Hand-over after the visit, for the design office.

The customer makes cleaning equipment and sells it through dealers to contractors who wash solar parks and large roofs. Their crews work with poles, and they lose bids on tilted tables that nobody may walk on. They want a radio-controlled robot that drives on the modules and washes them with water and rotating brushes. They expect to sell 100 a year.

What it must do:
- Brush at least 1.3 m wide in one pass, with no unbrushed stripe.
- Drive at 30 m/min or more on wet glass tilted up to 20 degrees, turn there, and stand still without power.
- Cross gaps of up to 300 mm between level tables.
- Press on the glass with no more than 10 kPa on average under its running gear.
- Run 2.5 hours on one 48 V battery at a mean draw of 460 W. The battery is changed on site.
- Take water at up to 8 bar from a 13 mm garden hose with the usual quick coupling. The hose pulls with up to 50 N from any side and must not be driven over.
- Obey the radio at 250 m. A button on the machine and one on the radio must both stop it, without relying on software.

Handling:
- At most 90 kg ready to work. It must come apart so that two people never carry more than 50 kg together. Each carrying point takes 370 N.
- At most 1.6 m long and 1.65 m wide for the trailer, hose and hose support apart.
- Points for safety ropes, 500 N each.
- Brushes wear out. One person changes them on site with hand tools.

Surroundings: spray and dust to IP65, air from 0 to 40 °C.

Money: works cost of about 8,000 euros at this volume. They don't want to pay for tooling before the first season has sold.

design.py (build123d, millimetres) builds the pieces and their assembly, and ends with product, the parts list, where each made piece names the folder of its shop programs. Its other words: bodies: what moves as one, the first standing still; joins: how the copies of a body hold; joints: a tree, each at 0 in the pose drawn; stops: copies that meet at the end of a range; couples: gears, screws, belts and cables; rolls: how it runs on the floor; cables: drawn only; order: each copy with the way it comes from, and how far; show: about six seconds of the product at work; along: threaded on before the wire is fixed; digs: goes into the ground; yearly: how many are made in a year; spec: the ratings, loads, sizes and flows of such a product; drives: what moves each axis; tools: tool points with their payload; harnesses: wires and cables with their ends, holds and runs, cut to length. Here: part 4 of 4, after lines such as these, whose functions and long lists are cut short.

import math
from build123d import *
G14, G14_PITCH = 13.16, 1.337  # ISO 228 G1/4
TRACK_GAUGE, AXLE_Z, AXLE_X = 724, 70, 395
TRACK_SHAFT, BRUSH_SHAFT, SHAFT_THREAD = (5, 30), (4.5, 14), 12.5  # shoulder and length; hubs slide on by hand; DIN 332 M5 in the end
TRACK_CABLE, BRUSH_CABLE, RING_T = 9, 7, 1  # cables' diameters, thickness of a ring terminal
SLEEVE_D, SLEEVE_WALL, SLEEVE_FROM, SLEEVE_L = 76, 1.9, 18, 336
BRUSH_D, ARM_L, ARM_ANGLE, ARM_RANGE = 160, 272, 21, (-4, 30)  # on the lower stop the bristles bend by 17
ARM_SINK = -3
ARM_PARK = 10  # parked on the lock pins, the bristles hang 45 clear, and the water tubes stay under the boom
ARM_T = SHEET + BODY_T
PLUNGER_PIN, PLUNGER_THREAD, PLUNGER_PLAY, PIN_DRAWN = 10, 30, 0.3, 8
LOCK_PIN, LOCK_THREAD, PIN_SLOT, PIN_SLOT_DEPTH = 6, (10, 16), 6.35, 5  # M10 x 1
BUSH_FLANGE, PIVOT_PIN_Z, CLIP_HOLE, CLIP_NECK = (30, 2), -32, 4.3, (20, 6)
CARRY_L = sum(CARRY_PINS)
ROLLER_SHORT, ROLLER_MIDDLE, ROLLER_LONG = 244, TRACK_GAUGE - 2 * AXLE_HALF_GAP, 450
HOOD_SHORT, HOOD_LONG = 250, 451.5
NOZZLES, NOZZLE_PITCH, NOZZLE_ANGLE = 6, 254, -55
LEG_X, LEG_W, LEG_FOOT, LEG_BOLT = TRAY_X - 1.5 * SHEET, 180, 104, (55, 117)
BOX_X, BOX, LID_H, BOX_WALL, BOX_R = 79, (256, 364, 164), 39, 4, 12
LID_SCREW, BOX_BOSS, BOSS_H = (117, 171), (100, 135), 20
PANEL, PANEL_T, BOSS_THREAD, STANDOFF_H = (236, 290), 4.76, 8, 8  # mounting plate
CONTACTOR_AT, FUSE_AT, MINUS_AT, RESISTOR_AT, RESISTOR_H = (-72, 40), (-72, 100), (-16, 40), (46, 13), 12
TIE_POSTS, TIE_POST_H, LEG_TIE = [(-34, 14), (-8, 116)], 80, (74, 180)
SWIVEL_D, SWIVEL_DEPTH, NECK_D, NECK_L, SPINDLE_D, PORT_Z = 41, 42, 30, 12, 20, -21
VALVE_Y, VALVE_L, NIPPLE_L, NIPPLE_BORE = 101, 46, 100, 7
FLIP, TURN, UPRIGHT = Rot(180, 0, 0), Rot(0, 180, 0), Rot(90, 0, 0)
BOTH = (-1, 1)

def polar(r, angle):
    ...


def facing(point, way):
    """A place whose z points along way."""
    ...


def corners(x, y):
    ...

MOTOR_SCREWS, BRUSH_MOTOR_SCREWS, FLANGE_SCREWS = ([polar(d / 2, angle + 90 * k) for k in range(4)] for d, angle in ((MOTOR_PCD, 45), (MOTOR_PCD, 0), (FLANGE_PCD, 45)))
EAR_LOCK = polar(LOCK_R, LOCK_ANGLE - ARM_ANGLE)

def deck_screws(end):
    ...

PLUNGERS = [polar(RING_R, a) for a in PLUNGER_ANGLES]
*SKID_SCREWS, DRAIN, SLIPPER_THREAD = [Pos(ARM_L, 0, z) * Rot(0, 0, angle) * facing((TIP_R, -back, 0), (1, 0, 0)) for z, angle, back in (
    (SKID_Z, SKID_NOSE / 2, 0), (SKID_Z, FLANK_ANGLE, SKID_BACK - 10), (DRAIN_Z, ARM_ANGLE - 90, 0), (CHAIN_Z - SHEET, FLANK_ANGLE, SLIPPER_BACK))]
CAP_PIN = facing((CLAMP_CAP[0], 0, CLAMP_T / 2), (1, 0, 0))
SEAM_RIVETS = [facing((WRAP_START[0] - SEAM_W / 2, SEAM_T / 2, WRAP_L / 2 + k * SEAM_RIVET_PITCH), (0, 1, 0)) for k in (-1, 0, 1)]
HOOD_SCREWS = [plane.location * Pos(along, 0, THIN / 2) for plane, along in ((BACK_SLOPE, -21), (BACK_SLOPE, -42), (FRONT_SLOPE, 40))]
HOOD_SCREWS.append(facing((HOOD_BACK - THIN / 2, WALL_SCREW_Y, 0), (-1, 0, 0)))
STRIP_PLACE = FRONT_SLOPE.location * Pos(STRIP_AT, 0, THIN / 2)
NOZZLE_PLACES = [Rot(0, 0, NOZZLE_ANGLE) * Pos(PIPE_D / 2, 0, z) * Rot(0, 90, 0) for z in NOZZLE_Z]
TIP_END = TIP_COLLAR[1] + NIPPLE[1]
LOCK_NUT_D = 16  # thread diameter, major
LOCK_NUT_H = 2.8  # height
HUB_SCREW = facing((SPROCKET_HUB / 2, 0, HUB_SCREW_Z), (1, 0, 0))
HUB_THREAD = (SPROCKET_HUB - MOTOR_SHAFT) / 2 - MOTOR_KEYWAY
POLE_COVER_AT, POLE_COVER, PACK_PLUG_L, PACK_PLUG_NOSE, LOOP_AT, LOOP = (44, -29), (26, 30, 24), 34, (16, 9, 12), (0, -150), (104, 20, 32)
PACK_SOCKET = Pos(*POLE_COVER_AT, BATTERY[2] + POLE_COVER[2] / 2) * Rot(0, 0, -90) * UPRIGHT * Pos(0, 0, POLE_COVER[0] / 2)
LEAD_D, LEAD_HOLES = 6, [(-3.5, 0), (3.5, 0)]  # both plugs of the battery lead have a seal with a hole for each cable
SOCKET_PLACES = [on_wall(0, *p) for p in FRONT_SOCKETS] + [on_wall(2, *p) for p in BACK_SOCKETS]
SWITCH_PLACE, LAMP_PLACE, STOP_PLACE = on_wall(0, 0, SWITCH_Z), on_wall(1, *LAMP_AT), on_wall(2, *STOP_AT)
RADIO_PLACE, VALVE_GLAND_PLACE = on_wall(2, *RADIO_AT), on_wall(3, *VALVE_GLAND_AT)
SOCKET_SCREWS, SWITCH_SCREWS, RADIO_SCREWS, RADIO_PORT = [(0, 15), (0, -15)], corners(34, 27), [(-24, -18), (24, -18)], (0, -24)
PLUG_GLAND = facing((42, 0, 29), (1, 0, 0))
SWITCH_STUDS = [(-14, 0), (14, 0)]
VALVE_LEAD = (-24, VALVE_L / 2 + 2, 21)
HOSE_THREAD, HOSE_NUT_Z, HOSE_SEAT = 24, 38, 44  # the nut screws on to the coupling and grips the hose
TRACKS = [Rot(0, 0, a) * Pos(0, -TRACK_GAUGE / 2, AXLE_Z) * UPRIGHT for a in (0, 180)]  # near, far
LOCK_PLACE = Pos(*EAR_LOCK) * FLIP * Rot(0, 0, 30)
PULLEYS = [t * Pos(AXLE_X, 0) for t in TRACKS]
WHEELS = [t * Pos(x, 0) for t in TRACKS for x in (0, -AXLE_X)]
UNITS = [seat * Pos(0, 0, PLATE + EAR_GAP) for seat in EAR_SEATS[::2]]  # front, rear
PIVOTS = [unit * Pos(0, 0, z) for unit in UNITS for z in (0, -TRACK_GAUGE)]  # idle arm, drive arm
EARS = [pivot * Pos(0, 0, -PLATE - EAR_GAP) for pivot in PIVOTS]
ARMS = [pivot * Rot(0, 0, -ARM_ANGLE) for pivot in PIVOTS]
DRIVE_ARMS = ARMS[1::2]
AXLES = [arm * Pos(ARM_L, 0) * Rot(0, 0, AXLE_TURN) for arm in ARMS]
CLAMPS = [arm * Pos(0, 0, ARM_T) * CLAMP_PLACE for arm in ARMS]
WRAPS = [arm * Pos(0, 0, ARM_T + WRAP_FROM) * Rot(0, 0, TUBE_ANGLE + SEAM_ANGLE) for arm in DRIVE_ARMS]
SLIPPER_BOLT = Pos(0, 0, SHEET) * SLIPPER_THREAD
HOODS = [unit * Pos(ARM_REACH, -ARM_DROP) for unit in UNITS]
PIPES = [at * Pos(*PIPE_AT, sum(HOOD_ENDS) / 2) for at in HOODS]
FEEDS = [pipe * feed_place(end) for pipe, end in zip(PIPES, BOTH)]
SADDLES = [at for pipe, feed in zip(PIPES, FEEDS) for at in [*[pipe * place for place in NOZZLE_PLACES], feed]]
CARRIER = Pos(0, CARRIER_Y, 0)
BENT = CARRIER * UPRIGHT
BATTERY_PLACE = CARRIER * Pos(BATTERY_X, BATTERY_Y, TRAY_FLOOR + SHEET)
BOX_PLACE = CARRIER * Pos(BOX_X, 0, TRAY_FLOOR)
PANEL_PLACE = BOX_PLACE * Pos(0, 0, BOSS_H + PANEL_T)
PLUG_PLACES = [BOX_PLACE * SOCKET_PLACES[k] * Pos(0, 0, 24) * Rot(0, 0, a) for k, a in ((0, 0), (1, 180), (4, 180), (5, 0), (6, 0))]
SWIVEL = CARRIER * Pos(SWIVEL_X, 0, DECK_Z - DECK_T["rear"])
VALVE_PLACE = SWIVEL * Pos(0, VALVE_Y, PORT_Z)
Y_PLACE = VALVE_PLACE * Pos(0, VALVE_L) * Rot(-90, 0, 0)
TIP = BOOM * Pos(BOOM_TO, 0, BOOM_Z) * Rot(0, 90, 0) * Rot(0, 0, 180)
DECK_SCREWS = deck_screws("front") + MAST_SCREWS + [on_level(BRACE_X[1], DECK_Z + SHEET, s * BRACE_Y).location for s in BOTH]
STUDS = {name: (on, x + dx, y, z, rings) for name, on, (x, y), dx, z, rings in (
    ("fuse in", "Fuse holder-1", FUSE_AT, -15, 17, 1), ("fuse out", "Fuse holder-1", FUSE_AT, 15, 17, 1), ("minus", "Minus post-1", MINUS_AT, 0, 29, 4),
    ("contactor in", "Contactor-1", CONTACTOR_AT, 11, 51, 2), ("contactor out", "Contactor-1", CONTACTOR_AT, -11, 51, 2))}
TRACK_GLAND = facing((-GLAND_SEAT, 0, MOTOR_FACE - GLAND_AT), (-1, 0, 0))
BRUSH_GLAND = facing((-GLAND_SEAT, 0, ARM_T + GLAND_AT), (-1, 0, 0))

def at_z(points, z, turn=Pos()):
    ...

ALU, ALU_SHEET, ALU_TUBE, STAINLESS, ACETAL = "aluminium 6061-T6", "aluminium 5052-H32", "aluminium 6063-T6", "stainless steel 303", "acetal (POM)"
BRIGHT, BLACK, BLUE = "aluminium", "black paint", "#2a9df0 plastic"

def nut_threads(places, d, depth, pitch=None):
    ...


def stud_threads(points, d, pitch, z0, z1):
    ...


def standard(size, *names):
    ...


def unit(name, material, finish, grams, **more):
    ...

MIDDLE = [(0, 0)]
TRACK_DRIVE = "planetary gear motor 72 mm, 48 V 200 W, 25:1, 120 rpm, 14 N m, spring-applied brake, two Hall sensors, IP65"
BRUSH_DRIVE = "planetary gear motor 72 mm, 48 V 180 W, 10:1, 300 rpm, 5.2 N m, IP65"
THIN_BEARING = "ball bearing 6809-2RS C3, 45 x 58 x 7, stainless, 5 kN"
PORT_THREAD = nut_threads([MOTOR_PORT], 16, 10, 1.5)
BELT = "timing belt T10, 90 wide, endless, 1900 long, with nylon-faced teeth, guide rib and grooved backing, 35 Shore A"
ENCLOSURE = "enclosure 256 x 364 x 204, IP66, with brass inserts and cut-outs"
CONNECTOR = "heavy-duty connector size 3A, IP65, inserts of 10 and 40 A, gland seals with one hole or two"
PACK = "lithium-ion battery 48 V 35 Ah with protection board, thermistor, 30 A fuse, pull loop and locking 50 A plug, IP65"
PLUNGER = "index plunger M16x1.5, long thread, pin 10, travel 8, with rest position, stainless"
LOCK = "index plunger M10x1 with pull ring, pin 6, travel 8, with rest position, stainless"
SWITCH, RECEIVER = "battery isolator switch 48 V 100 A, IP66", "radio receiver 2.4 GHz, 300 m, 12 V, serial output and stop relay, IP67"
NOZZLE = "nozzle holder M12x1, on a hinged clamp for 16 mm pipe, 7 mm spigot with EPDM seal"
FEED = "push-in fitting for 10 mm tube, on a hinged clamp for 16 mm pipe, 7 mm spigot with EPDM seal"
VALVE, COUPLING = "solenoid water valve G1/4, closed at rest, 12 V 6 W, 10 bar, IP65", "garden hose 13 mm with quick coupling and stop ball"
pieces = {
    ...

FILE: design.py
    **standard("ISO7089 M5", "Brush motor washer"), **standard("ISO7380 M4x16", "Skid screw"), **standard("ISO2338 8x32", "Ear dowel"),
    "Strip rivet": {"bought": "RIVET 3x3.04", "finish": BRIGHT}, "Wrap rivet": {"bought": "RIVET 3x2.1", "finish": BRIGHT},
    **standard("ISO4762 M5x16", "Flange screw"), **standard("ISO4762 M8x25", "Ear bolt"), **standard("ISO4017 M5x45", "Slipper bolt"), **standard("ISO2338 4x8", "Clamp pin"),
    **standard("ISO4762 M5x45", "Rib bolt"), **standard("ISO7380 M4x8", "Hood screw", "Keeper screw", "Case screw", "Plate screw"), **standard("ISO7380 M5x10", "Box screw"),
    **standard("ISO7380 M5x20", "Rear deck screw"), **standard("ISO10642 M5x25", "Runner screw"), **standard("ISO7089 M8", "Carrier washer"),
    **standard("ISO4762 M8x60", "Carrier bolt"), **standard("ISO4762 M8x20", "Cross bolt", "Middle bolt"), **standard("ISO4017 M12x30", "Track bolt"),
    **standard("ISO7380 M3x6", "Board screw"), **standard("ISO7380 M4x10", "Panel screw", "Radio screw", "Cover screw", "Skirt screw"),
    **standard("ISO7380 M4x20", "Block screw"), **standard("ISO7380 M5x12", "Mounting screw", "Shaft screw"), **standard("ISO7380 M5x16", "Deck screw", "Post screw"),
    **standard("ISO7380 M5x25", "Clamp screw", "Clamp cap screw"), **standard("ISO7380 M6x16", "Leg screw"), **standard("ISO7380 M6x20", "Spacer screw", "Stub screw"),
    **standard("ISO10642 M3x8", "Trunnion screw"), **standard("ISO10642 M5x16", "Track motor screw"),
    **standard("ISO10642 M6x20", "Axle screw"), **standard("ISO4026 M6x8", "Drain plug"),
    **standard("ISO4026 M4x6", "Sprocket set screw"), **standard("ISO4026 M4x5", "Rib set screw"), **standard("TAPPING 2.9x9.5", "Saddle screw"),
    **standard("ISO10511 M3", "Socket nut", "Switch flange nut"), **standard("ISO4032 M4", "Tension nut"),
    **standard("ISO10511 M4", "Skirt nut"), **standard("ISO7040 M5", "Deck nut", "Rear deck nut", "Rib nut"), **standard("ISO7040 M6", "Leg nut"),
    **standard("ISO7040 M8", "Carrier nut"), **standard("ISO4035 M8", "Eye nut"),
    **standard("ISO4032 M5", "Stud nut", "Slipper nut"), **standard("ISO4032 M6", "Switch nut"),
    **standard("BEARING 6001", "Pulley bearing outer", "Pulley bearing inner", "Wheel bearing outer", "Wheel bearing inner"),  # stainless 6001-2RS C3
    **standard("BEARING 6804", "Brush bearing outer", "Brush bearing inner"),  # stainless 6804-2RS
    **standard("GLAND M16", "Track gland", "Brush gland", "Box gland"),
    **standard("ORING 17x2", "Swivel seal", "Elbow seal"), **standard("ORING 13x2", "Tip seal"), **standard("ORING 16x5", "Grip ring"),
    **{name: unit(f"hex flange bolt DIN 6921 M6 x {length}, stainless A2-70", "stainless steel 304", "stainless steel", grams, threads=stud_threads(MIDDLE, 6, 1, 18 - length, -length))
       for name, length, grams in (("Ear screw", 25, 10), ("Long ear screw", 40, 13))},
    **dict.fromkeys(["Socket screw", "Switch screw"], unit("sealing button screw M3 x 14 with an O-ring under its head", "stainless steel 304", "stainless steel", 1,
                                                           threads=stud_threads(MIDDLE, 3, 0.5, 0, -14))),
    "Tension screw": unit("socket cap screw M4 x 55, threaded to the head, stainless A2-70", "stainless steel 304", "stainless steel", 5.5, threads=stud_threads(MIDDLE, 4, 0.7, 0, -55)),
    "Keeper washer": unit("large washer ISO7093 M4, 12 x 1, stainless", "stainless steel 304", "stainless steel", 0.8),
    **dict.fromkeys(["Spacer washer", "Stub washer"], unit("thick washer DIN 7349 M6, 17 x 3, stainless", "stainless steel 304", "stainless steel", 4.6)),
    "Shaft washer": unit("wide washer M5, 20 x 1.5, stainless", "stainless steel 304", "stainless steel", 3.5),
    "Ear washer": unit("wedge-locking washer pair M8, 13.5 x 2, stainless", "stainless steel 316", "stainless steel", 1.2),
    "Flange bearing outer": unit(THIN_BEARING, "stainless steel 420", "stainless steel", 25),

    "Flange bearing inner": unit(THIN_BEARING, "stainless steel 420", "stainless steel", 15),
    "Gland nut": unit("hex lock nut M16x1.5, 19 across flats, 2.8 high", "brass", "nickel", 3.1, threads=nut_threads([FLIP], LOCK_NUT_D, LOCK_NUT_H, 1.5)),
    "Track motor": unit(TRACK_DRIVE, "steel", BLACK, 3300, threads=nut_threads(at_z(MOTOR_SCREWS, 0), 5, 12) + PORT_THREAD),
    "Track motor shaft": unit(TRACK_DRIVE, "stainless steel 420", "stainless steel", 100, threads=nut_threads([Pos(0, 0, sum(TRACK_SHAFT))], 5, SHAFT_THREAD)),
    "Brush motor": unit(BRUSH_DRIVE, "steel", "grey steel", 2700, threads=nut_threads(at_z(BRUSH_MOTOR_SCREWS, 0), 5, 12) + PORT_THREAD),
    "Brush motor shaft": unit(BRUSH_DRIVE, "stainless steel 420", "stainless steel", 65),
    "Track belt": unit(BELT, "TPU", "#d8d5c8 plastic", 1500),
    "Belt guide": unit(BELT, "TPU", "#d8d5c8 plastic", 90),
    "Track tread": unit(BELT, "rubber", "black rubber", 700),
    "Motor sprocket": unit("sprocket 05B-1, 16 teeth, bore 14, keyway, tapped for a set screw", "stainless steel 304", "stainless steel", 68, threads=nut_threads([HUB_SCREW], 4, HUB_THREAD)),
    "Brush sprocket": unit("sprocket 05B-1, 16 teeth, bore 20, keyway", "stainless steel 304", "stainless steel", 39),
    "Chain": unit("roller chain 05B-1, 84 pitches, hardened steel, nickel-plated", "steel", "nickel", 130),
    "Case seal": unit("V-ring seal V-22A", "rubber NBR", "black rubber", 2),
    "Key": unit("parallel key DIN6885 B 6 x 6 x 10", "stainless steel 316", "stainless steel", 3),
    **{f"{size} {part}": unit(f"roller brush 160 x {length:.0f}, nylon bristles on a PP core", material, finish, round(grams * length))
       for size, length in (("Short", ROLLER_SHORT), ("Middle", ROLLER_MIDDLE), ("Long", ROLLER_LONG))
       for part, material, finish, grams in (("roller core", "PP", "#eeead6 plastic", 1.35), ("bristles", "nylon bristles", "#1479f2 plastic", 0.7))},
    "Rope eye": unit("eye bolt DIN580 M8, 140 kg, stainless A2", "stainless steel 304", "stainless steel", 47, threads=stud_threads(MIDDLE, 8, 1.25, 0, -13)),
    "Cap clip": unit("R-clip 4 mm, for 16 to 20 mm pin, DIN11024, stainless A2", "stainless spring steel 301", "stainless steel", 18, flexible=True),
    "Lock body": unit(LOCK, STAINLESS, "stainless steel", 16, threads=stud_threads(MIDDLE, LOCK_THREAD[0], 1, 0, -LOCK_THREAD[1])),
    "Lock pin": unit(LOCK, "stainless steel 420", "stainless steel", 13),
    "Plunger": unit(PLUNGER, STAINLESS, "stainless steel", 68, threads=stud_threads(MIDDLE, 16, 1.5, 0, -PLUNGER_THREAD)),
    "Plunger pin": unit(PLUNGER, "stainless steel 420", "stainless steel", 24),
    "Plunger knob": unit(PLUNGER, "PA6", "black plastic", 8),
    "Carrier handle": unit("bridge handle 150, for M8", "PA6-GF30", "black plastic", 85),
    "Battery": unit(PACK, "ABS", "black plastic", 11200),
    "Pack plug": unit(PACK, "PA6", "black plastic", 25),
    "Battery strap": unit("lashing strap 25 with cam buckle", "fabric", "black fabric", 60),
    "Box strap": unit("hook-and-loop strap 50", "fabric", "#3a3c3e fabric", 45),
    "Control box": unit(ENCLOSURE, "PC V0", "black plastic", 1500, threads=nut_threads(at_z(corners(*BOX_BOSS), 0, FLIP) + at_z(corners(*BOX_BOSS), BOSS_H), 5, BOSS_THREAD)
                        + nut_threads(at_z(corners(*LID_SCREW), BOX[2]), 5, 14)),
    "Box lid": unit("enclosure lid 256 x 364 x 39", "PC V0", "black plastic", 700),
    "Box gasket": unit("enclosure gasket 256 x 364, silicone foam", "silicone", "grey rubber", 7),
    "Standoff": unit("male-female hexagon standoff M3 x 8 + 6", "brass", "brass", 2, threads=stud_threads(MIDDLE, 3, 0.5, 0, -6) + nut_threads([Pos(0, 0, STANDOFF_H)], 3, 6)),
    "Tie post": unit("insulating post M4 x 80", "PA6", "white plastic", 5, threads=stud_threads(MIDDLE, 4, 0.7, 0, -8)),
    "Contactor": unit("DC contactor 60 V 50 A, coil 12 V 3 W", "PBT-GF30 V0", "black plastic", 140, threads=stud_threads([(-11, 0), (11, 0)], 5, 0.8, 51, 62)),
    "Fuse holder": unit("bolt-down fuse 58 V 25 A with holder", "PBT-GF30 V0", "orange plastic", 45, threads=stud_threads([(-15, 0), (15, 0)], 5, 0.8, 17, 28)),
    "Minus post": unit("insulated terminal post M5, 60 A", "PBT-GF30 V0", "black plastic", 25, threads=stud_threads(MIDDLE, 5, 0.8, 29, 40)),
    "Braking resistor": unit("thick-film braking resistor 18 ohm, 200 W on its heat sink, with two leads", "PBT-GF30 V0", "black plastic", 30),
    "Socket": unit(CONNECTOR, "zinc", "#d5d7d4 paint", 55),
    **dict.fromkeys(["Plug", "Battery plug"], unit(CONNECTOR, "zinc", "#d5d7d4 paint", 85)),
    "Socket cap": unit(CONNECTOR, "zinc", "#d5d7d4 paint", 25),
    **{name: unit(of_unit, "rubber EPDM", "black rubber", grams) for name, of_unit, grams in (("Socket gasket", CONNECTOR, 1), ("Switch gasket", SWITCH, 5), ("Radio gasket", RECEIVER, 7))},
    "Main switch": unit(SWITCH, "PA6-GF30", "#34507c plastic", 160, threads=stud_threads(SWITCH_STUDS, 6, 1, -23, -34)),
    "Lamp": unit("signal lamp 22 mm, LED, 12 V, green, IP65", "PC", "#2fe04a plastic", 18, threads=stud_threads(MIDDLE, 22, 1.5, 0, -27)),
    "Stop button": unit("emergency stop button 22 mm, 40 mm head, twist release, 1 NC, IP65", "PA6", "red plastic", 45, threads=stud_threads(MIDDLE, 22, 1.5, 0, -13)),
    "Panel nut": unit("panel nut M22x1.5", "PA6", "black plastic", 2, threads=nut_threads([FLIP], 22, 5, 1.5)),
    "Radio receiver": unit(RECEIVER, "ASA", "#e4e4e0 plastic", 130, threads=nut_threads(at_z(RADIO_SCREWS, 0, FLIP), 4, 9)),
    "Pipe plug": unit("screw plug DIN906 M12x1.5", STAINLESS, "stainless steel", 6, threads=stud_threads(MIDDLE, 12, 1.5, 0, -8)),
    "Nozzle holder": unit(NOZZLE, ACETAL, "black plastic", 7, threads=stud_threads(MIDDLE, 12, 1, 13, 20)),
    "Nozzle strap": unit(NOZZLE, ACETAL, "black plastic", 3),
    "Nozzle cap": unit("flat fan nozzle 110 degrees, 0.6 l/min, in a screw cap M12x1", ACETAL, "#e3222d plastic", 5, threads=nut_threads([Pos(0, 0, 13) * FLIP], 12, 7, 1)),
    "Feed fitting": unit(FEED, ACETAL, "grey plastic", 10),
    "Feed strap": unit(FEED, ACETAL, "grey plastic", 3),
    "Swivel nut": unit("lock nut M30x1.5", "stainless steel 304", "stainless steel", 17, threads=nut_threads([FLIP], NECK_D, 5, 1.5)),
    "Swivel bush": unit("polymer plain bush 20 x 22 x 8, self-lubricating, for wet use", ACETAL, "grey plastic", 1),
    "Circlip": unit("shaft circlip DIN 471 20 x 1.2, groove 19 x 1.3", "stainless spring steel 301", "stainless steel", 1.3, flexible=True),
    "Hose coupling": unit(COUPLING, "ABS", "#f0452d plastic", 25, threads=stud_threads(MIDDLE, HOSE_THREAD, 1.5, HOSE_NUT_Z, HOSE_SEAT)),
    "Hose nut": unit(COUPLING, "ABS", "grey plastic", 12, threads=nut_threads([Pos(0, 0, HOSE_NUT_Z) * FLIP], HOSE_THREAD, HOSE_SEAT - HOSE_NUT_Z, 1.5)),
    "Supply hose": unit(COUPLING, "PVC", "#6fc0d2 plastic", 25),
    "Hose ball": unit(COUPLING, "PP", "black plastic", 35),
    "Valve nipple": unit("heavy barrel nipple R1/4 x 100, bore 7", "stainless steel 316", "stainless steel", 78,
                         threads=stud_threads(MIDDLE, G14, G14_PITCH, 0, 11) + stud_threads(MIDDLE, G14, G14_PITCH, NIPPLE_L - 11, NIPPLE_L)),
    "Water valve": unit(VALVE, "brass", "black plastic", 300, threads=nut_threads([facing((0, 0, 0), (0, -1, 0)), facing((0, VALVE_L, 0), (0, 1, 0))], G14, 12, G14_PITCH)),
    "Y fitting": unit("push-in Y fitting G1/4 for two 10 mm tubes", "PBT", "grey plastic", 35, threads=stud_threads(MIDDLE, G14, G14_PITCH, 0, -9)),
}

# ---- Bodies and joints. Unit 0 is the near track or the front brush, unit 1 the far track or the rear brush.
IN_A_UNIT = {
    **dict.fromkeys(["Plate spacer", "Bearing spacer", "Spacer screw", "Track bolt", "Track wheel", "Axle screw", "Tension block", "Tension screw", "Rope eye", "Eye nut", "Handle bracket",
                     "Tension nut", "Belt runner", "Keeper washer", "Keeper screw", "Case screw", "Arm skid", "Spacer washer", "Lock body", "End rib", "Short strip", "Long strip",
                     "Ear", "Ear spacer", "Long ear screw", "Pivot bush", "Arm", "Arm cover", "Trunnion", "Pivot cap", "Grip ring", "Cap clip", "Lock pin", "Tube clamp",
                     "Clamp cap", "Clamp pin", "Axle sleeve", "Middle sleeve", "Cross bolt",
                     "Brush bearing outer", "Brush bearing inner", "Brush axle", "Short hood", "Long hood", "Short skirt", "Long skirt", "Pipe plug"], 2),
    **dict.fromkeys(["Track motor screw", "Wheel bearing outer", "Wheel bearing inner", "Wheel spacer", "Block screw", "Handle screw", "Ear screw", "Ear dowel", "Plunger", "Plunger pin",
                     "Plunger knob", "Clamp screw", "Brush motor screw", "Brush motor washer", "Skid screw", "Middle bolt", "Rib bolt", "Rib nut", "Skirt nut", "Rib set screw",
                     "Flange screw", "Ear bolt", "Ear washer", "Clamp cap screw"], 4),
    "Wrap rivet": 3, "Trunnion screw": 6, "Hood rib": 6, "Runner screw": 8, "Skirt screw": 12, "Strip rivet": 12, "Cover screw": 14, "Hood screw": 32,
    "Nozzle holder": NOZZLES, "Nozzle cap": NOZZLES, "Nozzle strap": NOZZLES, "Saddle screw": NOZZLES + 1,
}


def these(name, *numbers):
    return [f"{name}-{n}" for n in numbers]


def first(count, name):
    return these(name, *range(1, count + 1))


def of(k, name, *numbers):
    """Copies of a piece in unit k: all, or those with these numbers within the unit."""
    count = IN_A_UNIT.get(name, 1)
    return these(name, *[k * count + n for n in numbers or range(1, count + 1)])


def all_of(k, *names):
    return [copy for name in names for copy in of(k, name)]


def point(frame, x=0, y=0, z=0):
    return [round(v, 3) for v in (frame * Pos(x, y, z)).position]


def way(frame, x=0, y=0, z=1):
    return [round(v, 6) for v in (frame * Pos(x, y, z)).position - frame.position]


def hinge(name, on, frame, **more):
    return {"name": name, "type": "hinge", "on": on, "moves": name, "at": point(frame), "axis": [0, 1, 0], **more}


def index_pin(name, on, frame, holds_by):
    """Its spring presses it home; drawn and turned, it rests in its body's notch."""
    return {"name": name, "type": "slide", "on": on, "moves": name, "at": point(frame), "axis": way(frame), "range": [0, PIN_DRAWN], "holds_by": holds_by}


ROLLER_SLEEVES = {"Short": ("Axle sleeve", 1), "Middle": ("Middle sleeve", 1, 2), "Long": ("Axle sleeve", 2)}
bodies = {"chassis": ["Tray-1"], "boom": first(2, "Swivel seal") + [f"{name}-1" for name in (
    "Swivel spindle", "Circlip", "Boom elbow", "Elbow seal", "Boom", "Boom tip", "Tip seal", "Hose coupling", "Hose nut")],
          "hose": ["Supply hose-1", "Hose ball-1"]}
joints = [hinge("boom", "chassis", SWIVEL, axis=[0, 0, 1]),  # undriven: it trails the hose
          hinge("hose", "boom", TIP, axis=way(TIP))]  # coupling and nut turn on the nipple together with the hose
joins = [["Tray-1", name, "weld"] for name in first(2, "Carrier sleeve") + ["Battery shoe-1"]]  # TIG, as all welds in metal here
joins += [[f"Tube plug-{n + 1}", f"Cross tube-{n // 2 + 1}", "weld"] for n in range(4)]  # dressed flush, to pass the sleeves
joins += [["Boom-1", "Boom elbow-1", "weld"], ["Boom-1", "Boom tip-1", "weld"], ["Hose coupling-1", "Boom tip-1", "snap"]]
joins += [[strap, held, "tie"] for strap, load in (("Battery strap-1", "Battery-1"), ("Box strap-1", "Box lid-1")) for held in (load, "Tray-1")]
joins += [[bush, "Swivel body-1", "press"] for bush in first(2, "Swivel bush")]
couples, stops, drives = [], [], []
for k, (side, end) in enumerate((("near", "front"), ("far", "rear"))):
    bodies[f"{side} track"] = all_of(k, "Drive pulley", "Track motor shaft", "Drive dog", "Shaft washer", "Shaft screw", "Coupling slider", "Pulley bearing outer", "Flange bearing outer")
    joints.append(hinge(f"{side} track", "chassis", PULLEYS[k]))
    drives.append({"joint": f"{side} track", "by": all_of(k, "Track motor", "Track motor shaft"), "rated": 14, "peak": 28, "speed": 720, "brake": True})
    joins += [[*all_of(k, "Drive pulley", name), "press"] for name in ("Pulley bearing outer", "Flange bearing outer")]
    joins.append([*all_of(k, "Motor sleeve", "Track motor"), "glue"])  # bedded in silicone at both ends and round its slot, which keeps the water out from under it
    for n, wheel in enumerate((f"{side} middle wheel", f"{side} idler"), 1):
        rings = of(k, "Wheel bearing outer", 2 * n - 1, 2 * n)
        bodies[wheel] = of(k, "Track wheel", n) + rings
        joints.append(hinge(wheel, "chassis", WHEELS[2 * k + n - 1]))
        couples.append({"follows": wheel, "drive": f"{side} track", "between": of(k, "Track wheel", n) + of(k, "Drive pulley"), "belt": of(k, "Track belt")[0]})
        joins += [[ring, *of(k, "Track wheel", n), "press"] for ring in rings]
        joins += [[*of(k, a, n), *of(k, b, n), "press"] for a, b in (("Pivot bush", "Ear"), ("Brush bearing outer", "Arm"), ("Brush bearing inner", "Brush axle"), ("Clamp pin", "Clamp cap"))]
        joins += [[*of(k, half, n), *of(k, "Carrying tube"), "clamp"] for half in ("Tube clamp", "Clamp cap")]
        joins += [[*of(k, "Handle bracket", n), *of(k, "Handle tube"), "weld"], [*of(k, "Cap clip", n), *of(k, "Pivot cap", n), "clamp"]]
        joins += [[dowel, *of(k, "Ear spacer", n), "press"] for dowel in of(k, "Ear dowel", 2 * n - 1, 2 * n)]
    joins += [[sleeve, *of(k, f"{size} brush tube"), "press"] for size, sleeves in ROLLER_SLEEVES.items() for sleeve in of(k, *sleeves)]
    arm, brush, motor = f"{end} arm", f"{end} brush", f"{end} brush motor"
    bodies[arm] = [f"{end.title()} spray pipe-1"] + all_of(
        k, "Arm", "Arm cover", "Cover screw", "Trunnion", "Trunnion screw", "Pivot cap", "Grip ring", "Cap clip", "Plunger", "Tube clamp", "Clamp screw", "Arm skid", "Skid screw",
        "Clamp cap", "Clamp pin", "Clamp cap screw", "Chain slipper", "Slipper bolt", "Slipper nut", "Drain plug", "Wrap rivet",
        "Carrying tube", "Brush motor", "Brush motor screw", "Brush motor washer", "Motor wrap", "Brush gland", "Chain", "Chain guide", "Case screw",
        "Brush bearing outer", "Hood rib", "End rib", "Rib bolt", "Rib nut", "Short strip", "Long strip", "Strip rivet",
        "Short hood", "Long hood", "Hood screw", "Short skirt", "Long skirt", "Skirt screw", "Skirt nut", "Grip tube", "Rib set screw", "Pipe plug", "Nozzle holder",
        "Nozzle cap", "Nozzle strap", "Feed fitting", "Feed strap", "Saddle screw", "Keeper washer", "Keeper screw")
    joins += [[half, f"{end.title()} spray pipe-1", "clamp"] for half in all_of(k, "Nozzle holder", "Feed fitting")]
    bodies[motor] = all_of(k, "Brush motor shaft", "Motor sprocket", "Sprocket set screw")
    bodies[brush] = all_of(k, "Brush axle", "Brush sprocket", "Key", "Brush bearing inner", "Axle sleeve", "Middle sleeve", "Cross bolt", "Middle bolt", "Case seal",
                           *[f"{size} {part}" for size in ROLLER_SLEEVES for part in ("brush tube", "roller core", "bristles")])
    drawn = {f"{end} {place} {pin}": PIN_DRAWN for place in ("outer", "inner") for pin in ("lock", "latch")}
    joints += [hinge(arm, "chassis", UNITS[k], axis=way(UNITS[k]), range=list(ARM_RANGE), after=drawn, holds_by=of(k, "Plunger pin", 2) + of(k, "Ear", 1)),
               hinge(motor, arm, DRIVE_ARMS[k]), hinge(brush, arm, HOODS[k])]
    for n, place in enumerate((f"{end} outer", f"{end} inner"), 1):
        bodies[f"{place} lock"] = of(k, "Lock pin", n)  # in, it bears the brush at ARM_LIGHT or at ARM_PARK; drawn, the brush lies on the glass with all its weight
        joints.append(index_pin(f"{place} lock", "chassis", EARS[2 * k + n - 1] * LOCK_PLACE, of(k, "Lock body", n) + of(k, "Lock pin", n)))
        for i, (name, at) in enumerate(zip((f"{place} stop", f"{place} latch"), PLUNGERS), 2 * n - 1):  # the latch keeps the arm down at a gap
            bodies[name] = of(k, "Plunger pin", i) + of(k, "Plunger knob", i)
            joints.append(index_pin(name, arm, ARMS[2 * k + n - 1] * Pos(*at, ARM_T), of(k, "Plunger", i) + of(k, "Plunger pin", i)))
    stops += [{"joint": arm, "at": angle, "between": of(k, "Plunger pin", 1) + of(k, "Ear", 1)} for angle in ARM_RANGE]
    couples.append({"follows": brush, "drive": motor, "between": all_of(k, "Brush sprocket", "Motor sprocket"), "belt": of(k, "Chain")[0]})
    drives.append({"joint": motor, "by": all_of(k, "Brush motor", "Brush motor shaft"), "rated": 5.2, "peak": 10, "speed": 1800})


# ---- Order of assembly
def put(names, direction=None, travel=40):
    return {"put": names} if direction is None else {"put": names, "from": direction, "travel": travel}


def group(name, steps, direction=None, travel=40):
    return [{"group": name, "steps": steps}, put([f"@{name}"], direction, travel)]


ABOVE, BELOW = [0, 0, 1], [0, 0, -1]


def track_steps(k):
    out, inward, back = way(TRACKS[k]), way(TRACKS[k], z=-1), way(TRACKS[k], -1, 0, 0)
    motor = [put(all_of(k, "Track motor", "Track motor shaft")), put(of(k, "Track gland"), back), put(of(k, "Motor sleeve"), out, SLEEVE_L + 60),
             *[put(of(k, name), out, 50) for name in ("Motor flange", "Track motor screw", "Drive dog", "Shaft washer", "Shaft screw")]]
    pulley = [put(of(k, "Drive pulley")), put(all_of(k, "Pulley bearing outer", "Pulley bearing inner"), out), put(all_of(k, "Flange bearing outer", "Flange bearing inner"), inward)]
    steps = [put(of(k, "Inner plate")), *group(f"track motor {k}", motor, inward, 60), put(of(k, "Flange screw"), inward),
             put(of(k, "Coupling slider"), out), *group(f"pulley {k}", pulley, out, 60),
             put(all_of(k, "Plate spacer", "Middle axle", "Idler axle"), out), put(of(k, "Spacer washer", 2), inward), put(of(k, "Spacer screw", 2) + of(k, "Axle screw", 2), inward),
             put(of(k, "Belt runner"), out), put(of(k, "Runner screw")[4:], inward), put(of(k, "Wheel spacer", 2, 4), out, 130)]
    for n in (1, 2):
        rings = [put(of(k, "Wheel bearing outer", i) + of(k, "Wheel bearing inner", i), side, 50) for i, side in ((2 * n - 1, out), (2 * n, inward))]
        steps += group(f"wheel {k}.{n}", [put(of(k, "Track wheel", n)), rings[0], put(of(k, "Bearing spacer", n), inward, 70), rings[1]], out, 130)
    handle = group(f"handle {k}", [put(of(k, "Handle tube")), put(of(k, "Handle bracket", 1), back), put(of(k, "Handle bracket", 2), way(TRACKS[k], 1, 0, 0))], out)
    steps += [put(of(k, "Wheel spacer", 1, 3), out, 60),
              {"put": all_of(k, "Track belt", "Belt guide", "Track tread"), "in_place": "wound"},  # slipped on from the side, with the idler slid in along its slots
              *group(f"outer plate {k}", [put(of(k, "Outer plate")), put(of(k, "Pulley stub"), inward), put(of(k, "Stub washer"), out), put(all_of(k, "Stub screw", "Plate screw", "Rope eye"), out),
                                          put(of(k, "Eye nut"), inward), *handle, put(of(k, "Handle screw"), inward)], out),
              put(of(k, "Spacer washer", 1), out), put(of(k, "Spacer screw", 1) + of(k, "Axle screw", 1) + of(k, "Runner screw")[:4], out)]
    for n, side in ((1, out), (2, inward)):
        tensioner = [put(of(k, "Tension block", n)), put(of(k, "Tension screw", n), back, 80), put(of(k, "Tension nut", n), way(TRACKS[k], 1, 0, 0), 50)]
        steps += [*group(f"tensioner {k}.{n}", tensioner, back, 60), put(of(k, "Block screw", 2 * n - 1, 2 * n), side),
                  *group(f"ear seat {k}.{n}", [put(of(k, "Ear spacer", n)), put(of(k, "Ear dowel", 2 * n - 1, 2 * n), side)], side),
                  put(of(k, "Long ear screw", n) + of(k, "Ear screw", 2 * n - 1, 2 * n), side, 70)]
    return steps


def arm_steps(k, n):
    """Arm 1 of a brush unit idles, arm 2 carries the motor. The bearing is pressed to the axle's shoulder, then by its outer ring into the arm."""
    face, cover = way(UNITS[k]), way(UNITS[k], z=-1)
    axle = [put(of(k, "Brush axle", n)), put(of(k, "Brush bearing outer", n) + of(k, "Brush bearing inner", n), cover, 90)]
    if n == 2:
        axle.append(put(of(k, "Key"), way(AXLES[2 * k], 1, 0, 0)))
    steps = [put(of(k, "Arm", n)), *group(f"axle {k}.{n}", axle, cover, 100), put(of(k, "Tube clamp", n), face), put(of(k, "Clamp screw", 2 * n - 1, 2 * n), face),
             *[put(of(k, "Plunger", i) + of(k, "Plunger pin", i) + of(k, "Plunger knob", i), face, 60) for i in (2 * n - 1, 2 * n)],
             put(of(k, "Arm skid", n), face), *[put(of(k, "Skid screw", i), way(DRIVE_ARMS[k] * at)) for i, at in enumerate(SKID_SCREWS, 2 * n - 1)]]
    if n == 1:
        steps += [put(of(k, "Keeper washer"), cover), put(of(k, "Keeper screw"), cover)]
    else:
        motor = [put(all_of(k, "Brush motor", "Brush motor shaft")), put(of(k, "Motor sprocket"), cover), put(of(k, "Sprocket set screw"), way(DRIVE_ARMS[k] * HUB_SCREW))]
        below = way(DRIVE_ARMS[k] * SLIPPER_BOLT)
        steps += [put(of(k, "Case screw"), face), put(of(k, "Drain plug"), way(DRIVE_ARMS[k] * DRAIN)),
                  *group(f"brush motor {k}", motor, face, 70), put(of(k, "Brush motor washer"), cover), put(of(k, "Brush motor screw"), cover),
                  put(all_of(k, "Brush sprocket", "Chain guide", "Chain slipper"), cover, 90),
                  *group(f"slipper bolt {k}", [put(of(k, "Slipper nut")), put(of(k, "Slipper bolt"), below)], below),
                  {"put": of(k, "Chain"), "in_place": "wound"}]  # laid round the sprockets and closed by its connecting link
    lid = [put(of(k, "Arm cover", n)), put(of(k, "Trunnion", n), cover), put(of(k, "Trunnion screw", *range(3 * n - 2, 3 * n + 1)), face)]
    ear = [put(of(k, "Ear", n)), put(of(k, "Pivot bush", n), face), put(of(k, "Lock body", n) + of(k, "Lock pin", n), cover)]
    return steps + [*group(f"cover {k}.{n}", lid, cover, 80), put(of(k, "Cover screw", *range(7 * n - 6, 7 * n + 1)), cover),
                    put(of(k, "Hood rib", 4 * n - 3), face, 80), put(of(k, "Rib bolt", 2 * n - 1, 2 * n), face, 60),
                    put(of(k, "Hood rib", 4 * n - 2), cover, 80), put(of(k, "Rib nut", 2 * n - 1, 2 * n), cover),
                    *group(f"ear {k}.{n}", ear, cover, 50), *group(f"cap {k}.{n}", [put(of(k, "Pivot cap", n)), put(of(k, "Grip ring", n), cover)], cover),
                    put(of(k, "Cap clip", n), way(UNITS[k], -1, 0, 0))]


def brush_steps(k):
    """Grip tube and spray pipe stand in the drive arm's ribs; the other ribs and the idle arm are threaded on to them one by one. The rollers come last."""
    face, cover, behind = way(UNITS[k]), way(UNITS[k], z=-1), way(UNITS[k], -1, 0, 0)
    below = way(AXLES[2 * k], 0, 1, 0)

    def roller(size, length, sleeve_sides, core_side, side):
        """The core is pushed on with its holes over the sleeve's flats, while both are in view."""
        steps = [put(of(k, f"{size} brush tube")), *[put([sleeve], end) for sleeve, end in zip(of(k, *ROLLER_SLEEVES[size]), sleeve_sides)],
                 put(all_of(k, f"{size} roller core", f"{size} bristles"), core_side, length + 20)]
        if size == "Long":
            steps.insert(2, put(of(k, "Case seal"), face))
        return group(f"{size.lower()} roller {k}", steps, side, 130)

    pipe = [put([("Front spray pipe-1", "Rear spray pipe-1")[k]]), put(of(k, "Pipe plug", 1), face), put(of(k, "Pipe plug", 2), cover)]
    steps = [*group(f"drive arm {k}", arm_steps(k, 2)), put(of(k, "Motor wrap"), face, 280),  # opened at its seam and laid round motor and lead
             put(of(k, "Wrap rivet"), way(WRAPS[k] * SEAM_RIVETS[0])), put(of(k, "Brush gland"), way(DRIVE_ARMS[k], -1, 0, 0)),
             put(of(k, "Grip tube"), face, HOOD_LONG + 50), *group(f"pipe {k}", pipe, face, HOOD_LONG + 50),
             *[put(of(k, "Hood rib", i), face, 580) for i in (4, 3)], *group(f"idle arm {k}", arm_steps(k, 1), face, HOOD_SHORT + 120),
             put(of(k, "End rib", 1), face), put(of(k, "End rib", 2), cover),
             put(of(k, "Carrying tube"), face, CARRY_L + 20)]
    for n in (1, 2):
        outward = way(CLAMPS[2 * k] * CAP_PIN)
        steps += [*group(f"clamp cap {k}.{n}", [put(of(k, "Clamp cap", n)), put(of(k, "Clamp pin", n), outward)], outward), put(of(k, "Clamp cap screw", 2 * n - 1, 2 * n), outward)]
    holders = all_of(k, "Nozzle holder", "Feed fitting")
    for at, holder, strap, screw in zip(SADDLES[k * len(holders):], holders, all_of(k, "Nozzle strap", "Feed strap"), of(k, "Saddle screw")):
        steps += [put([holder], way(at)), put([strap], way(at, z=-1), 20), put([screw], way(at, z=-1), 20)]
    steps += [put(of(k, "Rib set screw", 1, 3), ABOVE), put(of(k, "Rib set screw", 2, 4), way(UNITS[k], 1, 0, 0)),  # ends flush, feed upright: that aims the nozzles
              put(of(k, "Nozzle cap"), way(PIPES[k] * NOZZLE_PLACES[0]))]
    for n, (size, i) in enumerate((size, i) for size in ("Short", "Long") for i in (1, 2)):
        slope = way(HOODS[k] * STRIP_PLACE)
        steps += group(f"hood {k}.{n}", [put(of(k, f"{size} hood", i)), put(of(k, f"{size} strip", i), slope), put(of(k, "Strip rivet")[3 * n:3 * n + 3], slope),
                                         put(of(k, f"{size} skirt", i), behind), put(of(k, "Skirt screw", 9 + n), behind), put(of(k, "Skirt nut", 1 + n), way(UNITS[k], 1, 0, 0))], ABOVE, 160)
    return steps + [*[put(of(k, "Hood screw")[n::len(HOOD_SCREWS)], way(HOODS[k] * at)) for n, at in enumerate(HOOD_SCREWS)], put(of(k, "Skirt screw")[:8], behind),
                    *roller("Middle", ROLLER_MIDDLE, (face, cover), face, below), *roller("Short", ROLLER_SHORT, [cover], face, face), *roller("Long", ROLLER_LONG, [face], cover, cover),
                    put(all_of(k, "Middle bolt", "Cross bolt"), below, 130)]


def hanging_steps(k):
    """The whole brush unit, held by its carrying tube, goes on and off by four bolts: its ears slide 12 sideways on to their dowels."""
    return [{"group": f"brush unit {k}", "steps": brush_steps(k)}, {"put": [f"@brush unit {k}"], "path": [way(UNITS[k], z=12), way(UNITS[k], 300, 200, 0)]},
            put(of(k, "Ear washer"), way(UNITS[k])), put(of(k, "Ear bolt"), way(UNITS[k]))]


NEAR, FAR, AHEAD, BEHIND = [0, -1, 0], [0, 1, 0], [1, 0, 0], [-1, 0, 0]
panel_steps = [put(["Mounting plate-1"]), put(first(12, "Standoff") + first(2, "Tie post"), ABOVE), put(first(2, "Drive board") + ["Control board-1"], ABOVE), put(first(12, "Board screw"), ABOVE),
               put(["Contactor-1", "Fuse holder-1", "Minus post-1", "Braking resistor-1"], ABOVE), put(first(8, "Panel screw"), ABOVE)]
box_steps = [put(["Control box-1"]),
             put(first(4, "Socket gasket"), NEAR), put(first(4, "Socket"), NEAR), put(first(8, "Socket screw"), NEAR), put(first(8, "Socket nut"), FAR, 15),
             put(these("Socket gasket", 5, 6, 7), FAR), put(these("Socket", 5, 6, 7), FAR), put(first(14, "Socket screw")[8:], FAR), put(first(14, "Socket nut")[8:], NEAR, 15),
             put(["Switch gasket-1"], NEAR), put(["Main switch-1"], NEAR), put(first(4, "Switch screw"), NEAR), put(first(4, "Switch flange nut"), FAR, 15),
             *group("panel", panel_steps, ABOVE, 170), put(first(4, "Mounting screw"), ABOVE, 170),
             put(["Radio gasket-1"], FAR), put(["Stop button-1", "Radio receiver-1"], FAR, 60),
             put(first(2, "Radio screw") + ["Panel nut-2"], NEAR, 50), put(["Lamp-1"], AHEAD, 50), put(["Panel nut-1", "Box gland-1"], BEHIND, 45),
             put(["Gland nut-1"], AHEAD, 15), put(first(2, "Switch nut"), FAR, 15), put(first(5, "Stud nut"), ABOVE)]  # these nuts draw up on the wires' ring terminals
spindle_steps = [put(["Swivel spindle-1"]), put(["Swivel bush-2"], BELOW, 70), put(["Swivel seal-2"], BELOW, 50), put(["Swivel seal-1"], BELOW), put(["Elbow seal-1"], ABOVE)]
deck_steps = [put(["Rear deck-1"]), put(["Swivel body-1"], BELOW), put(["Swivel nut-1"], ABOVE), *group("spindle", spindle_steps, ABOVE, 70),
              put(["Swivel bush-1"], BELOW), put(["Circlip-1"], BELOW), put(["Valve nipple-1"], FAR), put(["Water valve-1"], FAR), put(["Y fitting-1"], FAR)]
brace_steps = [put(["Front deck-1"]), put(["Cross brace-1"], ABOVE),
               *[put(these(name, n, n + 1), way(BENT * DECK_SCREWS[n], z=z)) for n in (3, 5) for name, z in (("Deck screw", 1), ("Deck nut", -1))]]
order = [
    put(["Tray-1"]), put(["Carrier sleeve-1"], BEHIND), put(["Carrier sleeve-2"], AHEAD), put(["Battery shoe-1"], ABOVE, 90),
    put(["Front leg-1"], BEHIND), put(["Rear leg-1"], AHEAD),
    put(these("Leg screw", 1, 2), AHEAD), put(these("Leg screw", 3, 4), BEHIND), put(these("Leg nut", 1, 2), BEHIND), put(these("Leg nut", 3, 4), AHEAD),
    *[step for n in (1, 2) for step in group(f"cross tube {n}", [put([f"Cross tube-{n}"]), put([f"Tube plug-{2 * n - 1}"], FAR), put([f"Tube plug-{2 * n}"], NEAR)], NEAR, 700)],
    put(["Carrier handle-1"], BEHIND), put(["Carrier handle-2"], AHEAD), put(first(4, "Carrier bolt"), ABOVE, 110),
    *[put(first(4, name), BELOW, 60) for name in ("Carrier pin", "Carrier washer", "Carrier nut")],
    put(first(2, "Deck post"), ABOVE), put(first(2, "Post screw"), BELOW),
    *group("control box", box_steps, ABOVE, 250), put(first(4, "Box screw"), BELOW),
    # In use the battery is changed from the near side: its plug and the rear brush's are pulled, and it is drawn out over the track by its loop
    put(["Battery-1"], ABOVE, 250), {"put": ["Battery strap-1"], "in_place": "tied"}, put(["Pack plug-1"], BEHIND, 20),
    *group("rear deck", deck_steps, ABOVE, 70), *group("front deck", brace_steps, ABOVE), put(these("Post screw", 3, 4), ABOVE),
    *[put(first(2, f"{name} {part}"), way(BENT * deck_screws(end)[0], z=z), 21 if z > 0 else 18)
      for name, end in (("Deck", "front"), ("Rear deck", "rear")) for part, z in (("screw", 1), ("nut", -1))],
    put(["Box gasket-1"], NEAR, 380), put(["Box lid-1"], NEAR, 380), put(first(4, "Lid screw"), ABOVE, 70), {"put": ["Box strap-1"], "in_place": "tied"},
    put(first(2, "Plug") + first(2, "Socket cap"), NEAR), put(these("Plug", 3, 4) + ["Battery plug-1"], FAR),
    *[step for k in (0, 1) for step in (*group(f"track {k}", track_steps(k), way(TRACKS[k]), 520), put(of(k, "Track bolt"), way(TRACKS[k])))],
    *hanging_steps(0), *hanging_steps(1),
    *group("boom", [put(["Boom elbow-1"]), put(["Boom-1"], way(TIP)), put(["Boom tip-1"], way(TIP)), put(["Tip seal-1"], way(TIP))], ABOVE),
    put(["Hose coupling-1", "Hose nut-1", "Supply hose-1", "Hose ball-1"], way(TIP)),
]


# ---- Wiring
# 48 V: battery, 35 Ah, with its own 30 A fuse -> 25 A fuse -> main switch -> control board (1 A) and contactor -> two drive boards (10 A each, 20 A for seconds).
# Behind these two fuses lie only 6 mm2 cable (30 A) and silicone wire of 4 mm2 (42 A) and AWG12 (38 A). The boards fuse all that is thinner.
# 12 V, 1 A: control board -> contactor coil 0.25 A, valve 0.5 A, lamp 0.02 A, radio 0.05 A. 5 V, 0.1 A: control board -> controller, Hall sensors.
# Track motors, 5.2 A, fused 10 A: first bridge of each drive board; their brakes, 0.17 A, fused 0.5 A: its brake switch; their Hall sensors: control board. All by the track cables.
# Brush motors, 4.7 A, fused 10 A: second bridge of each drive board, by the brush cables. Valve: valve lead. Radio: radio lead.
# Braking resistor, 3.2 A, fused 5 A: the first drive board's chopper; it takes up to 180 W from both boards when the battery doesn't.
# Stop button, contactor coil and lamp: stop loop. The button and the relay of the radio's stop lie in series with the coil. An open loop also disables the bridges
# and closes the brakes, in hardware. The commands' AUX wires precharge the drive boards before the contactor closes, and show a welded contact.
def in_box(*points):
    return [point(BOX_PLACE, *p) for p in points]


def header(board, ref, **more):
    return {"board": board, "ref": ref, **more}


def wire_end(on, by, frame, **more):
    """The wires leave along the frame's z, side by side along its x."""
    return {"on": on, "by": by, "at": point(frame), "out": way(frame), "row": way(frame, 1, 0, 0), **more}


def ring(on, d, frame, angle, level=0):
    return {"on": on, "by": f"ring M{d}", "at": point(frame, z=level * RING_T), "out": way(frame, *polar(1, angle), 0), "row": way(frame)}


def stud(name, angle, level=0):
    on, x, y, z, _ = STUDS[name]
    return ring(on, 5, PANEL_PLACE * Pos(x, y, z), angle, level)


def switch_stud(n):
    return ring("Main switch-1", 6, BOX_PLACE * SWITCH_PLACE * Pos(*SWITCH_STUDS[n], -23) * FLIP, -90)


def socket_back(n, **more):
    return wire_end(f"Socket-{n}", "ferrule", BOX_PLACE * SOCKET_PLACES[n - 1] * Pos(0, 0, -12) * FLIP, **more)


def hood_plug(n, socket, keyed):
    return wire_end(f"Socket-{socket}", "heavy-duty", PLUG_PLACES[n - 1] * PLUG_GLAND, drawn=f"Plug-{n}", amps=10, keyed=keyed)


def grip(by, frame):
    return {"by": by, "at": point(frame, z=12), "along": way(frame)}


def tied(n, side, z):
    """A cable tie on a post, with the wire on that side of it."""
    frame = BOX_PLACE * Pos(*TIE_POSTS[n - 1], z) * Rot(0, 0, side)
    return {"tie": f"Tie post-{n}", "at": point(frame, 7.5), "along": way(frame, 0, 1, 0)}


def harness(name, after, ends, *runs, **more):
    return {"name": name, "after": after, "ends": ends, "runs": list(runs), **more}


def feed(name, board, plus, minus, plus_run, minus_run, amps):
    return harness(name, WIRED, {"board": header(board, "J1", keyed="by length"), "plus": plus, "minus": minus}, ["board", *plus_run, "plus"], ["board", *minus_run, "minus"],
                   wires=[["+48V", "plus.1", "board.2", "AWG12 red silicone", amps], ["GND", "minus.1", "board.1", "AWG12 black silicone", amps]])


WIRED, HUNG, CONTROL, MAINS, SIGNAL = "Gland nut-1", "Ear bolt-8", "Control board-1", "4 mm2 {} silicone", "AWG24 {}"
COLOURS = ["black", "brown", "red", "orange", "yellow", "green", "blue", "violet", "grey", "white"]
harnesses = [
    harness("Battery inlet", WIRED, {"socket": socket_back(7, pitch=9), "fuse": stud("fuse in", 150), "minus": stud("minus", 100)},
            ["socket", 110, *in_box((-108, 135, 85)), "fuse"], ["socket", 150, *in_box((-45, 115, 85)), "minus"],
            wires=[["BATTERY", "socket.2", "fuse.1", MAINS.format("red"), 20], ["GND", "socket.1", "minus.1", MAINS.format("black"), 20]]),
    harness("Switch feed", WIRED, {"fuse": stud("fuse out", -40), "switch": switch_stud(0)}, ["fuse", 100, "post", 200, *in_box((-14, -120, 105)), "switch"],
            holds={"post": tied(1, 0, 85)},
            wires=[["FUSED", "fuse.1", "switch.1", MAINS.format("red"), 20]]),
    harness("Contactor feed", WIRED, {"switch": switch_stud(1), "contactor": stud("contactor in", -70)}, ["switch", 225, *in_box((10, -100, 95), (-45, -15, 80)), "contactor"],
            wires=[["+48V", "switch.1", "contactor.1", MAINS.format("red"), 20]]),
    feed("Control feed", CONTROL, stud("contactor in", 50, 1), stud("minus", 50, 1), [125, *in_box((-15, 92, 100))], [65, *in_box((4, 72, 85))], 1),
    feed("Front drive feed", "Drive board-1", stud("contactor out", -80), stud("minus", -50, 2), [190, *in_box((-60, -25, 105), (10, -20, 110))], [85, *in_box((10, 6, 85))], 10),
    feed("Rear drive feed", "Drive board-2", stud("contactor out", -140, 1), stud("minus", -145, 3), [85, *in_box((-100, 8, 95))], [125, *in_box((-50, 0, 62), (-80, -10, 85))], 10),
    harness("Stop loop", WIRED, {"board": header(CONTROL, "J2"), "coil": wire_end("Contactor-1", "lead", PANEL_PLACE * Pos(*CONTACTOR_AT) * facing((0, 20, 10), (0, 1, 0)), pitch=2),
                                 "stop": wire_end("Stop button-1", "ferrule", BOX_PLACE * STOP_PLACE * Pos(0, 0, -47) * FLIP, pitch=8),
                                 "lamp": wire_end("Lamp-1", "ferrule", BOX_PLACE * LAMP_PLACE * Pos(0, 0, -42) * FLIP, pitch=8)},
            ["board", 130, *in_box((-8, 62, 70), (-45, 72, 36)), "coil"], ["board", 140, *in_box((35, 80, 110)), "stop"], ["board", 150, *in_box((35, 100, 100)), "lamp"],
            wires=[[net, f"board.{n + 1}", f"{to}.{n % 2 + 1}", SIGNAL.format(COLOURS[n + 1]), 0.25]
                   for n, (net, to) in enumerate(zip(("LINKED", "ARMED", "ARMED", "COIL", "+12V", "LAMP"), ("stop", "stop", "coil", "coil", "lamp", "lamp")))]),
    harness("Radio lead", WIRED, {"board": header(CONTROL, "J4", keyed="5 poles"), "radio": wire_end("Radio receiver-1", "lead", BOX_PLACE * RADIO_PLACE * Pos(*RADIO_PORT, -6) * FLIP)},
            ["radio", 75, "post", 140, *in_box((70, 106, 90)), "board"], holds={"post": tied(2, 60, 100)},
            cables=[{"kind": "4x0.25 cable", "d": 4.4, "from": "board", "to": "radio",
                     "cores": [["+12V", "1", "1", "red", 0.3], ["GND", "2", "2", "black", 0.05], ["RADIO", "3", "3", "white", 0.01], ["LINKED", "4", "4", "yellow", 0.25]]}]),
    harness("Valve lead", "Post screw-3", {"board": header(CONTROL, "J3", fitted_in_place=True), "valve": wire_end("Water valve-1", "lead", VALVE_PLACE * Pos(*VALVE_LEAD) * Pos(-3, 0) * FLIP)},
            ["valve", 135, "gland", 150, *in_box((-80, 140, 132)), "post", 60, "board"], holds={"gland": grip("Box gland-1", BOX_PLACE * VALVE_GLAND_PLACE), "post": tied(2, 270, 88)},
            cables=[{"kind": "2x0.34 cable", "d": 5, "from": "board", "to": "valve", "cores": [["+12V", "1", "1", "brown", 0.5], ["VALVE", "2", "2", "blue", 0.5]]}]),
    harness("Braking lead", WIRED, {"board": header("Drive board-1", "J5"),
                                    "resistor": wire_end("Braking resistor-1", "lead", PANEL_PLACE * Pos(*RESISTOR_AT, RESISTOR_H), pitch=6)}, ["board", 70, "resistor"],
            wires=[[net, f"board.{n}", f"resistor.{n}", "AWG18 white silicone", 3.2] for n, net in enumerate(("DUMP", "DUMP_FEED"), 1)]),
    harness("Battery lead", "Battery plug-1", {"plug": hood_plug(5, 7, "2 poles") | {"drawn": "Battery plug-1", "amps": 40},
                                               "battery": wire_end("Battery-1", "push-pull 2", BATTERY_PLACE * PACK_SOCKET * Pos(0, 0, PACK_PLUG_L), drawn="Pack plug-1", amps=50, mm2=6)},
            ["plug", 300, [-190, 165, 175], "far"], {"via": ["far", 150, "near"], "cover": "sleeve"}, ["near", 190, [-220, -160, 222], "battery"],
            holds={name: {"tie": "Rear leg-1", "at": point(CARRIER, -LEG_X - 8.5, s * LEG_TIE[0], LEG_TIE[1]), "along": NEAR} for name, s in zip(("near", "far"), BOTH)},
            cables=[{"kind": "1x6 flex cable", "d": LEAD_D, "from": "battery", "to": "plug", "cores": [[net, pin, pin, colour, 20]]}
                    for net, pin, colour in (("GND", "1", "black"), ("BATTERY", "2", "red"))]),
]

WAYS = [  # free lengths and the points between them, for unit 0 and unit 1
    {"commands": [90, *in_box((88, 13, 75))], "brush out": [85], "track out": [325, *in_box((50, -70, 90), (70, 60, 90))], "hall": [90],
     "brush cable": [475, [250, -268, 162], [300, -220, 195], [310, -110, 262], [285, -25, 275], [262, -15, 240]], "track cable": [340, [300, 150, 95], [296, 10, 70]],
     "water": [470, [-60, 300, 245], [20, 420, 175], "handle", 680, [380, 610, 150], [600, 700, 272]],
     "handle": {"tie": "Handle tube-2", "at": [130, 486, 95], "along": [0.83, 0.55, -0.1]}},
    {"commands": [100, *in_box((5, 10, 68))], "brush out": [95], "track out": [315, *in_box((-105, -70, 90), (-112, 60, 65))], "hall": [150, *in_box((-20, 135, 62))],
     "brush cable": [600, [-200, -272, 185], [-255, -200, 225], [-295, -100, 270], [-285, -20, 280], [-262, 15, 240]], "track cable": [410, [-220, 200, 112], [-300, 130, 95]],
     "water": [400, [-110, 300, 240], [-130, 410, 170], "handle", 680, [-400, 650, 150], [-600, 705, 275]],
     "handle": {"tie": "Handle tube-2", "at": [-160, 494, 92], "along": [-0.55, 0.68, -0.48]}},
]
for k, (side, end) in enumerate((("Near", "Front"), ("Far", "Rear"))):
    n, board, ways = k + 1, f"Drive board-{k + 1}", WAYS[k]
    lines = ["GND", *[f"{motor}{n}_{leg}>{motor}_{leg}_IN" for motor in ("TRACK", "BRUSH") for leg in "AB"], "ENABLE", "RELEASE", f"TRACK{n}_AMPS>TRACK_AMPS", f"BRUSH{n}_AMPS>BRUSH_AMPS", "AUX"]
    brush = [("BRUSH_A", "1.5 mm2 brown", 4.7), ("BRUSH_B", "1.5 mm2 blue", 4.7)]
    track = [("BRAKE_FEED", "0.5 mm2 orange", 0.17), ("BRAKE", "0.5 mm2 grey", 0.17), ("TRACK_A", "1.5 mm2 brown", 5.2), ("TRACK_B", "1.5 mm2 blue", 5.2),
             ("HALL_FEED", "0.25 mm2 red", 0.02), ("GND", "0.25 mm2 black", 0.02), (f"HALL{n}_A", "0.25 mm2 yellow", 0.01), (f"HALL{n}_B", "0.25 mm2 green", 0.01)]
    pins = {str(i + 1): point(BOX_PLACE * SOCKET_PLACES[4 + k], 4 * (i % 4) - 6, 4 - 8 * (i // 4), -12) for i in range(len(track))}
    harnesses += [
        harness(f"{end} commands", WIRED, {"control": header(CONTROL, f"J{5 + k}", keyed="by length"), "drive": header(board, "J4")}, ["control", *ways["commands"], "drive"],
                wires=[[net, f"control.{i + 1}", f"drive.{i + 1}", SIGNAL.format(COLOURS[i]), 0.01] for i, net in enumerate(lines)]),
        harness(f"{end} brush outlet", WIRED, {"drive": header(board, "J3"), "socket": socket_back(n, pitch=8)}, ["drive", *ways["brush out"], "socket"],
                wires=[[net, f"drive.{i}", f"socket.{i}", wire, amps] for i, (net, wire, amps) in enumerate(brush, 1)]),
        harness(f"{side} track outlet", WIRED, {"drive": header(board, "J2"), "hall": header(CONTROL, f"J{7 + k}", keyed="by length"), "socket": socket_back(5 + k, pins=pins)},
                {"via": ["drive", *ways["track out"], "socket"], "cover": "ties"}, {"via": ["hall", *ways["hall"], "socket"], "cover": "twisted"},
                wires=[[net, f"{('drive', 'hall')[i // 4]}.{i % 4 + 1}", f"socket.{i + 1}", wire, amps] for i, (net, wire, amps) in enumerate(track)]),
        harness(f"{end} water tube", HUNG,
                {"valve": wire_end("Y fitting-1", "fitting", Y_PLACE * Pos(9 - 18 * k, 0, 37)), "pipe": wire_end(f"Feed fitting-{n}", "fitting", FEEDS[k] * Pos(0, 0, 27))},
                ["valve", *ways["water"], "pipe"], holds={"handle": ways["handle"]}, cables=[{"kind": "blue PU hose 10x7", "d": 10, "from": "valve", "to": "pipe"}]),
    ]
    for where, motor, plug, frame, kind, d, cores in ((end, "Brush", hood_plug(n, n, "3 poles"), DRIVE_ARMS[k] * BRUSH_GLAND, "2x1.5 flex cable", BRUSH_CABLE, brush),
                                                      (side, "Track", hood_plug(3 + k, 5 + k, "8 poles"), PULLEYS[k] * TRACK_GLAND, "2x1.5 + 2x0.5 + 4x0.25 cable", TRACK_CABLE, track)):
        harnesses.append(harness(f"{where} {motor.lower()} cable", HUNG,
                                 {"plug": plug | {"fitted_in_place": True}, "motor": wire_end(f"{motor} motor-{n}", "lead", frame * Pos(0, 0, -10))},
                                 ["plug", *ways[f"{motor.lower()} cable"], "gland", 22, "motor"], holds={"gland": grip(f"{motor} gland-{n}", frame)},
                                 cables=[{"kind": kind, "d": d, "from": "plug", "to": "motor",
                                          "cores": [[net, str(i), str(i), wire, amps] for i, (net, wire, amps) in enumerate(cores, 1)]}]))


def washing(brush_turns, roll, boom):
    return {"move": {"roll": roll, "front brush motor": -360 * brush_turns, "rear brush motor": 360 * brush_turns, "boom": boom}, "seconds": 2, "steady": True}


def lanyard(pivot, arm):
    """Wire rope from the lock's body to the loop of the R-clip."""
    x, y = EAR_LOCK
    return {"d": 1.5, "finish": "stainless steel", "through": [["chassis", point(pivot, x, y - LOCK_THREAD[0] / 2, PIVOT_PIN_Z), way(pivot, 0, -1, 0)],
                                                               [arm, point(pivot, -32, 0, PIVOT_PIN_Z), way(pivot, 0, 1, 0)]]}


LOCKS, LATCHES, SWINGS = ([joint["name"] for joint in joints if joint["name"].endswith(kind)] for kind in ("lock", "latch", "arm"))
product = {
    "name": "Tracked solar panel washing robot",
    "yearly": 100,
    "pieces": pieces, "bodies": bodies, "joins": joins, "joints": joints, "stops": stops, "couples": couples, "drives": drives, "order": order, "harnesses": harnesses,
    "cables": [lanyard(pivot, SWINGS[n // 2]) for n, pivot in enumerate(PIVOTS)],
    "rolls": {"along": [1, 0, 0], "wheels": [["near track", "Drive pulley-1"], ["far track", "Drive pulley-2"]]},
    "digs": [copy for size in ROLLER_SLEEVES for copy in first(2, f"{size} bristles")],
    "tools": [*[{"on": f"Middle bristles-{k + 1}", "at": point(HOODS[k], 0, -BRUSH_D / 2, -TRACK_GAUGE / 2), "payload_kg": 0} for k in (0, 1)],
              {"on": "Boom tip-1", "at": point(TIP), "payload_kg": 2}],  # the hanging hose with its water
    "show": [
        {"move": dict.fromkeys(LOCKS, PIN_DRAWN), "seconds": 0.2}, {"move": dict.fromkeys(SWINGS, ARM_SINK), "seconds": 0.2},
        washing(7, 800, -42), washing(14, 0, 35),
        {"move": dict.fromkeys(LATCHES, PIN_DRAWN), "seconds": 0.2},  # the brushes are raised by hand, parked on their lock pins, and spun clean
        {"move": dict.fromkeys(SWINGS, ARM_PARK), "seconds": 0.8}, {"move": dict.fromkeys(LOCKS, 0), "seconds": 0.2},
        washing(17, 0, 35) | {"seconds": 0.8},
    ],
    "spec": {
        "size": [1400, None, 360], "grams": 77000,
        "volts": 48, "watts": 460, "run_hours": 2.5, "ip": 65,
        "flows": [{"of": "water", "bar": 8, "in": point(TIP, z=TIP_END - 2), "out": point(Y_PLACE, 9, 0, 34), "bore": 2},
                  {"of": "water", "bar": 8, "in": point(FEEDS[0], z=24), "out": point(SADDLES[0], z=17), "bore": 2}],
        "loads": [{"on": "Rope eye-3", "newtons": 500, "way": FAR}, {"on": "Handle tube-1", "newtons": 370, "way": ABOVE}, {"on": "Boom tip-1", "newtons": 50, "way": BELOW},
                  {"joint": "front arm", "newton_metres": 103},  # half the robot's weight on one brush, at a gap
                  {"in": "Boom-1", "bar": 8}, {"in": "Front spray pipe-1", "bar": 8}],
    },
}
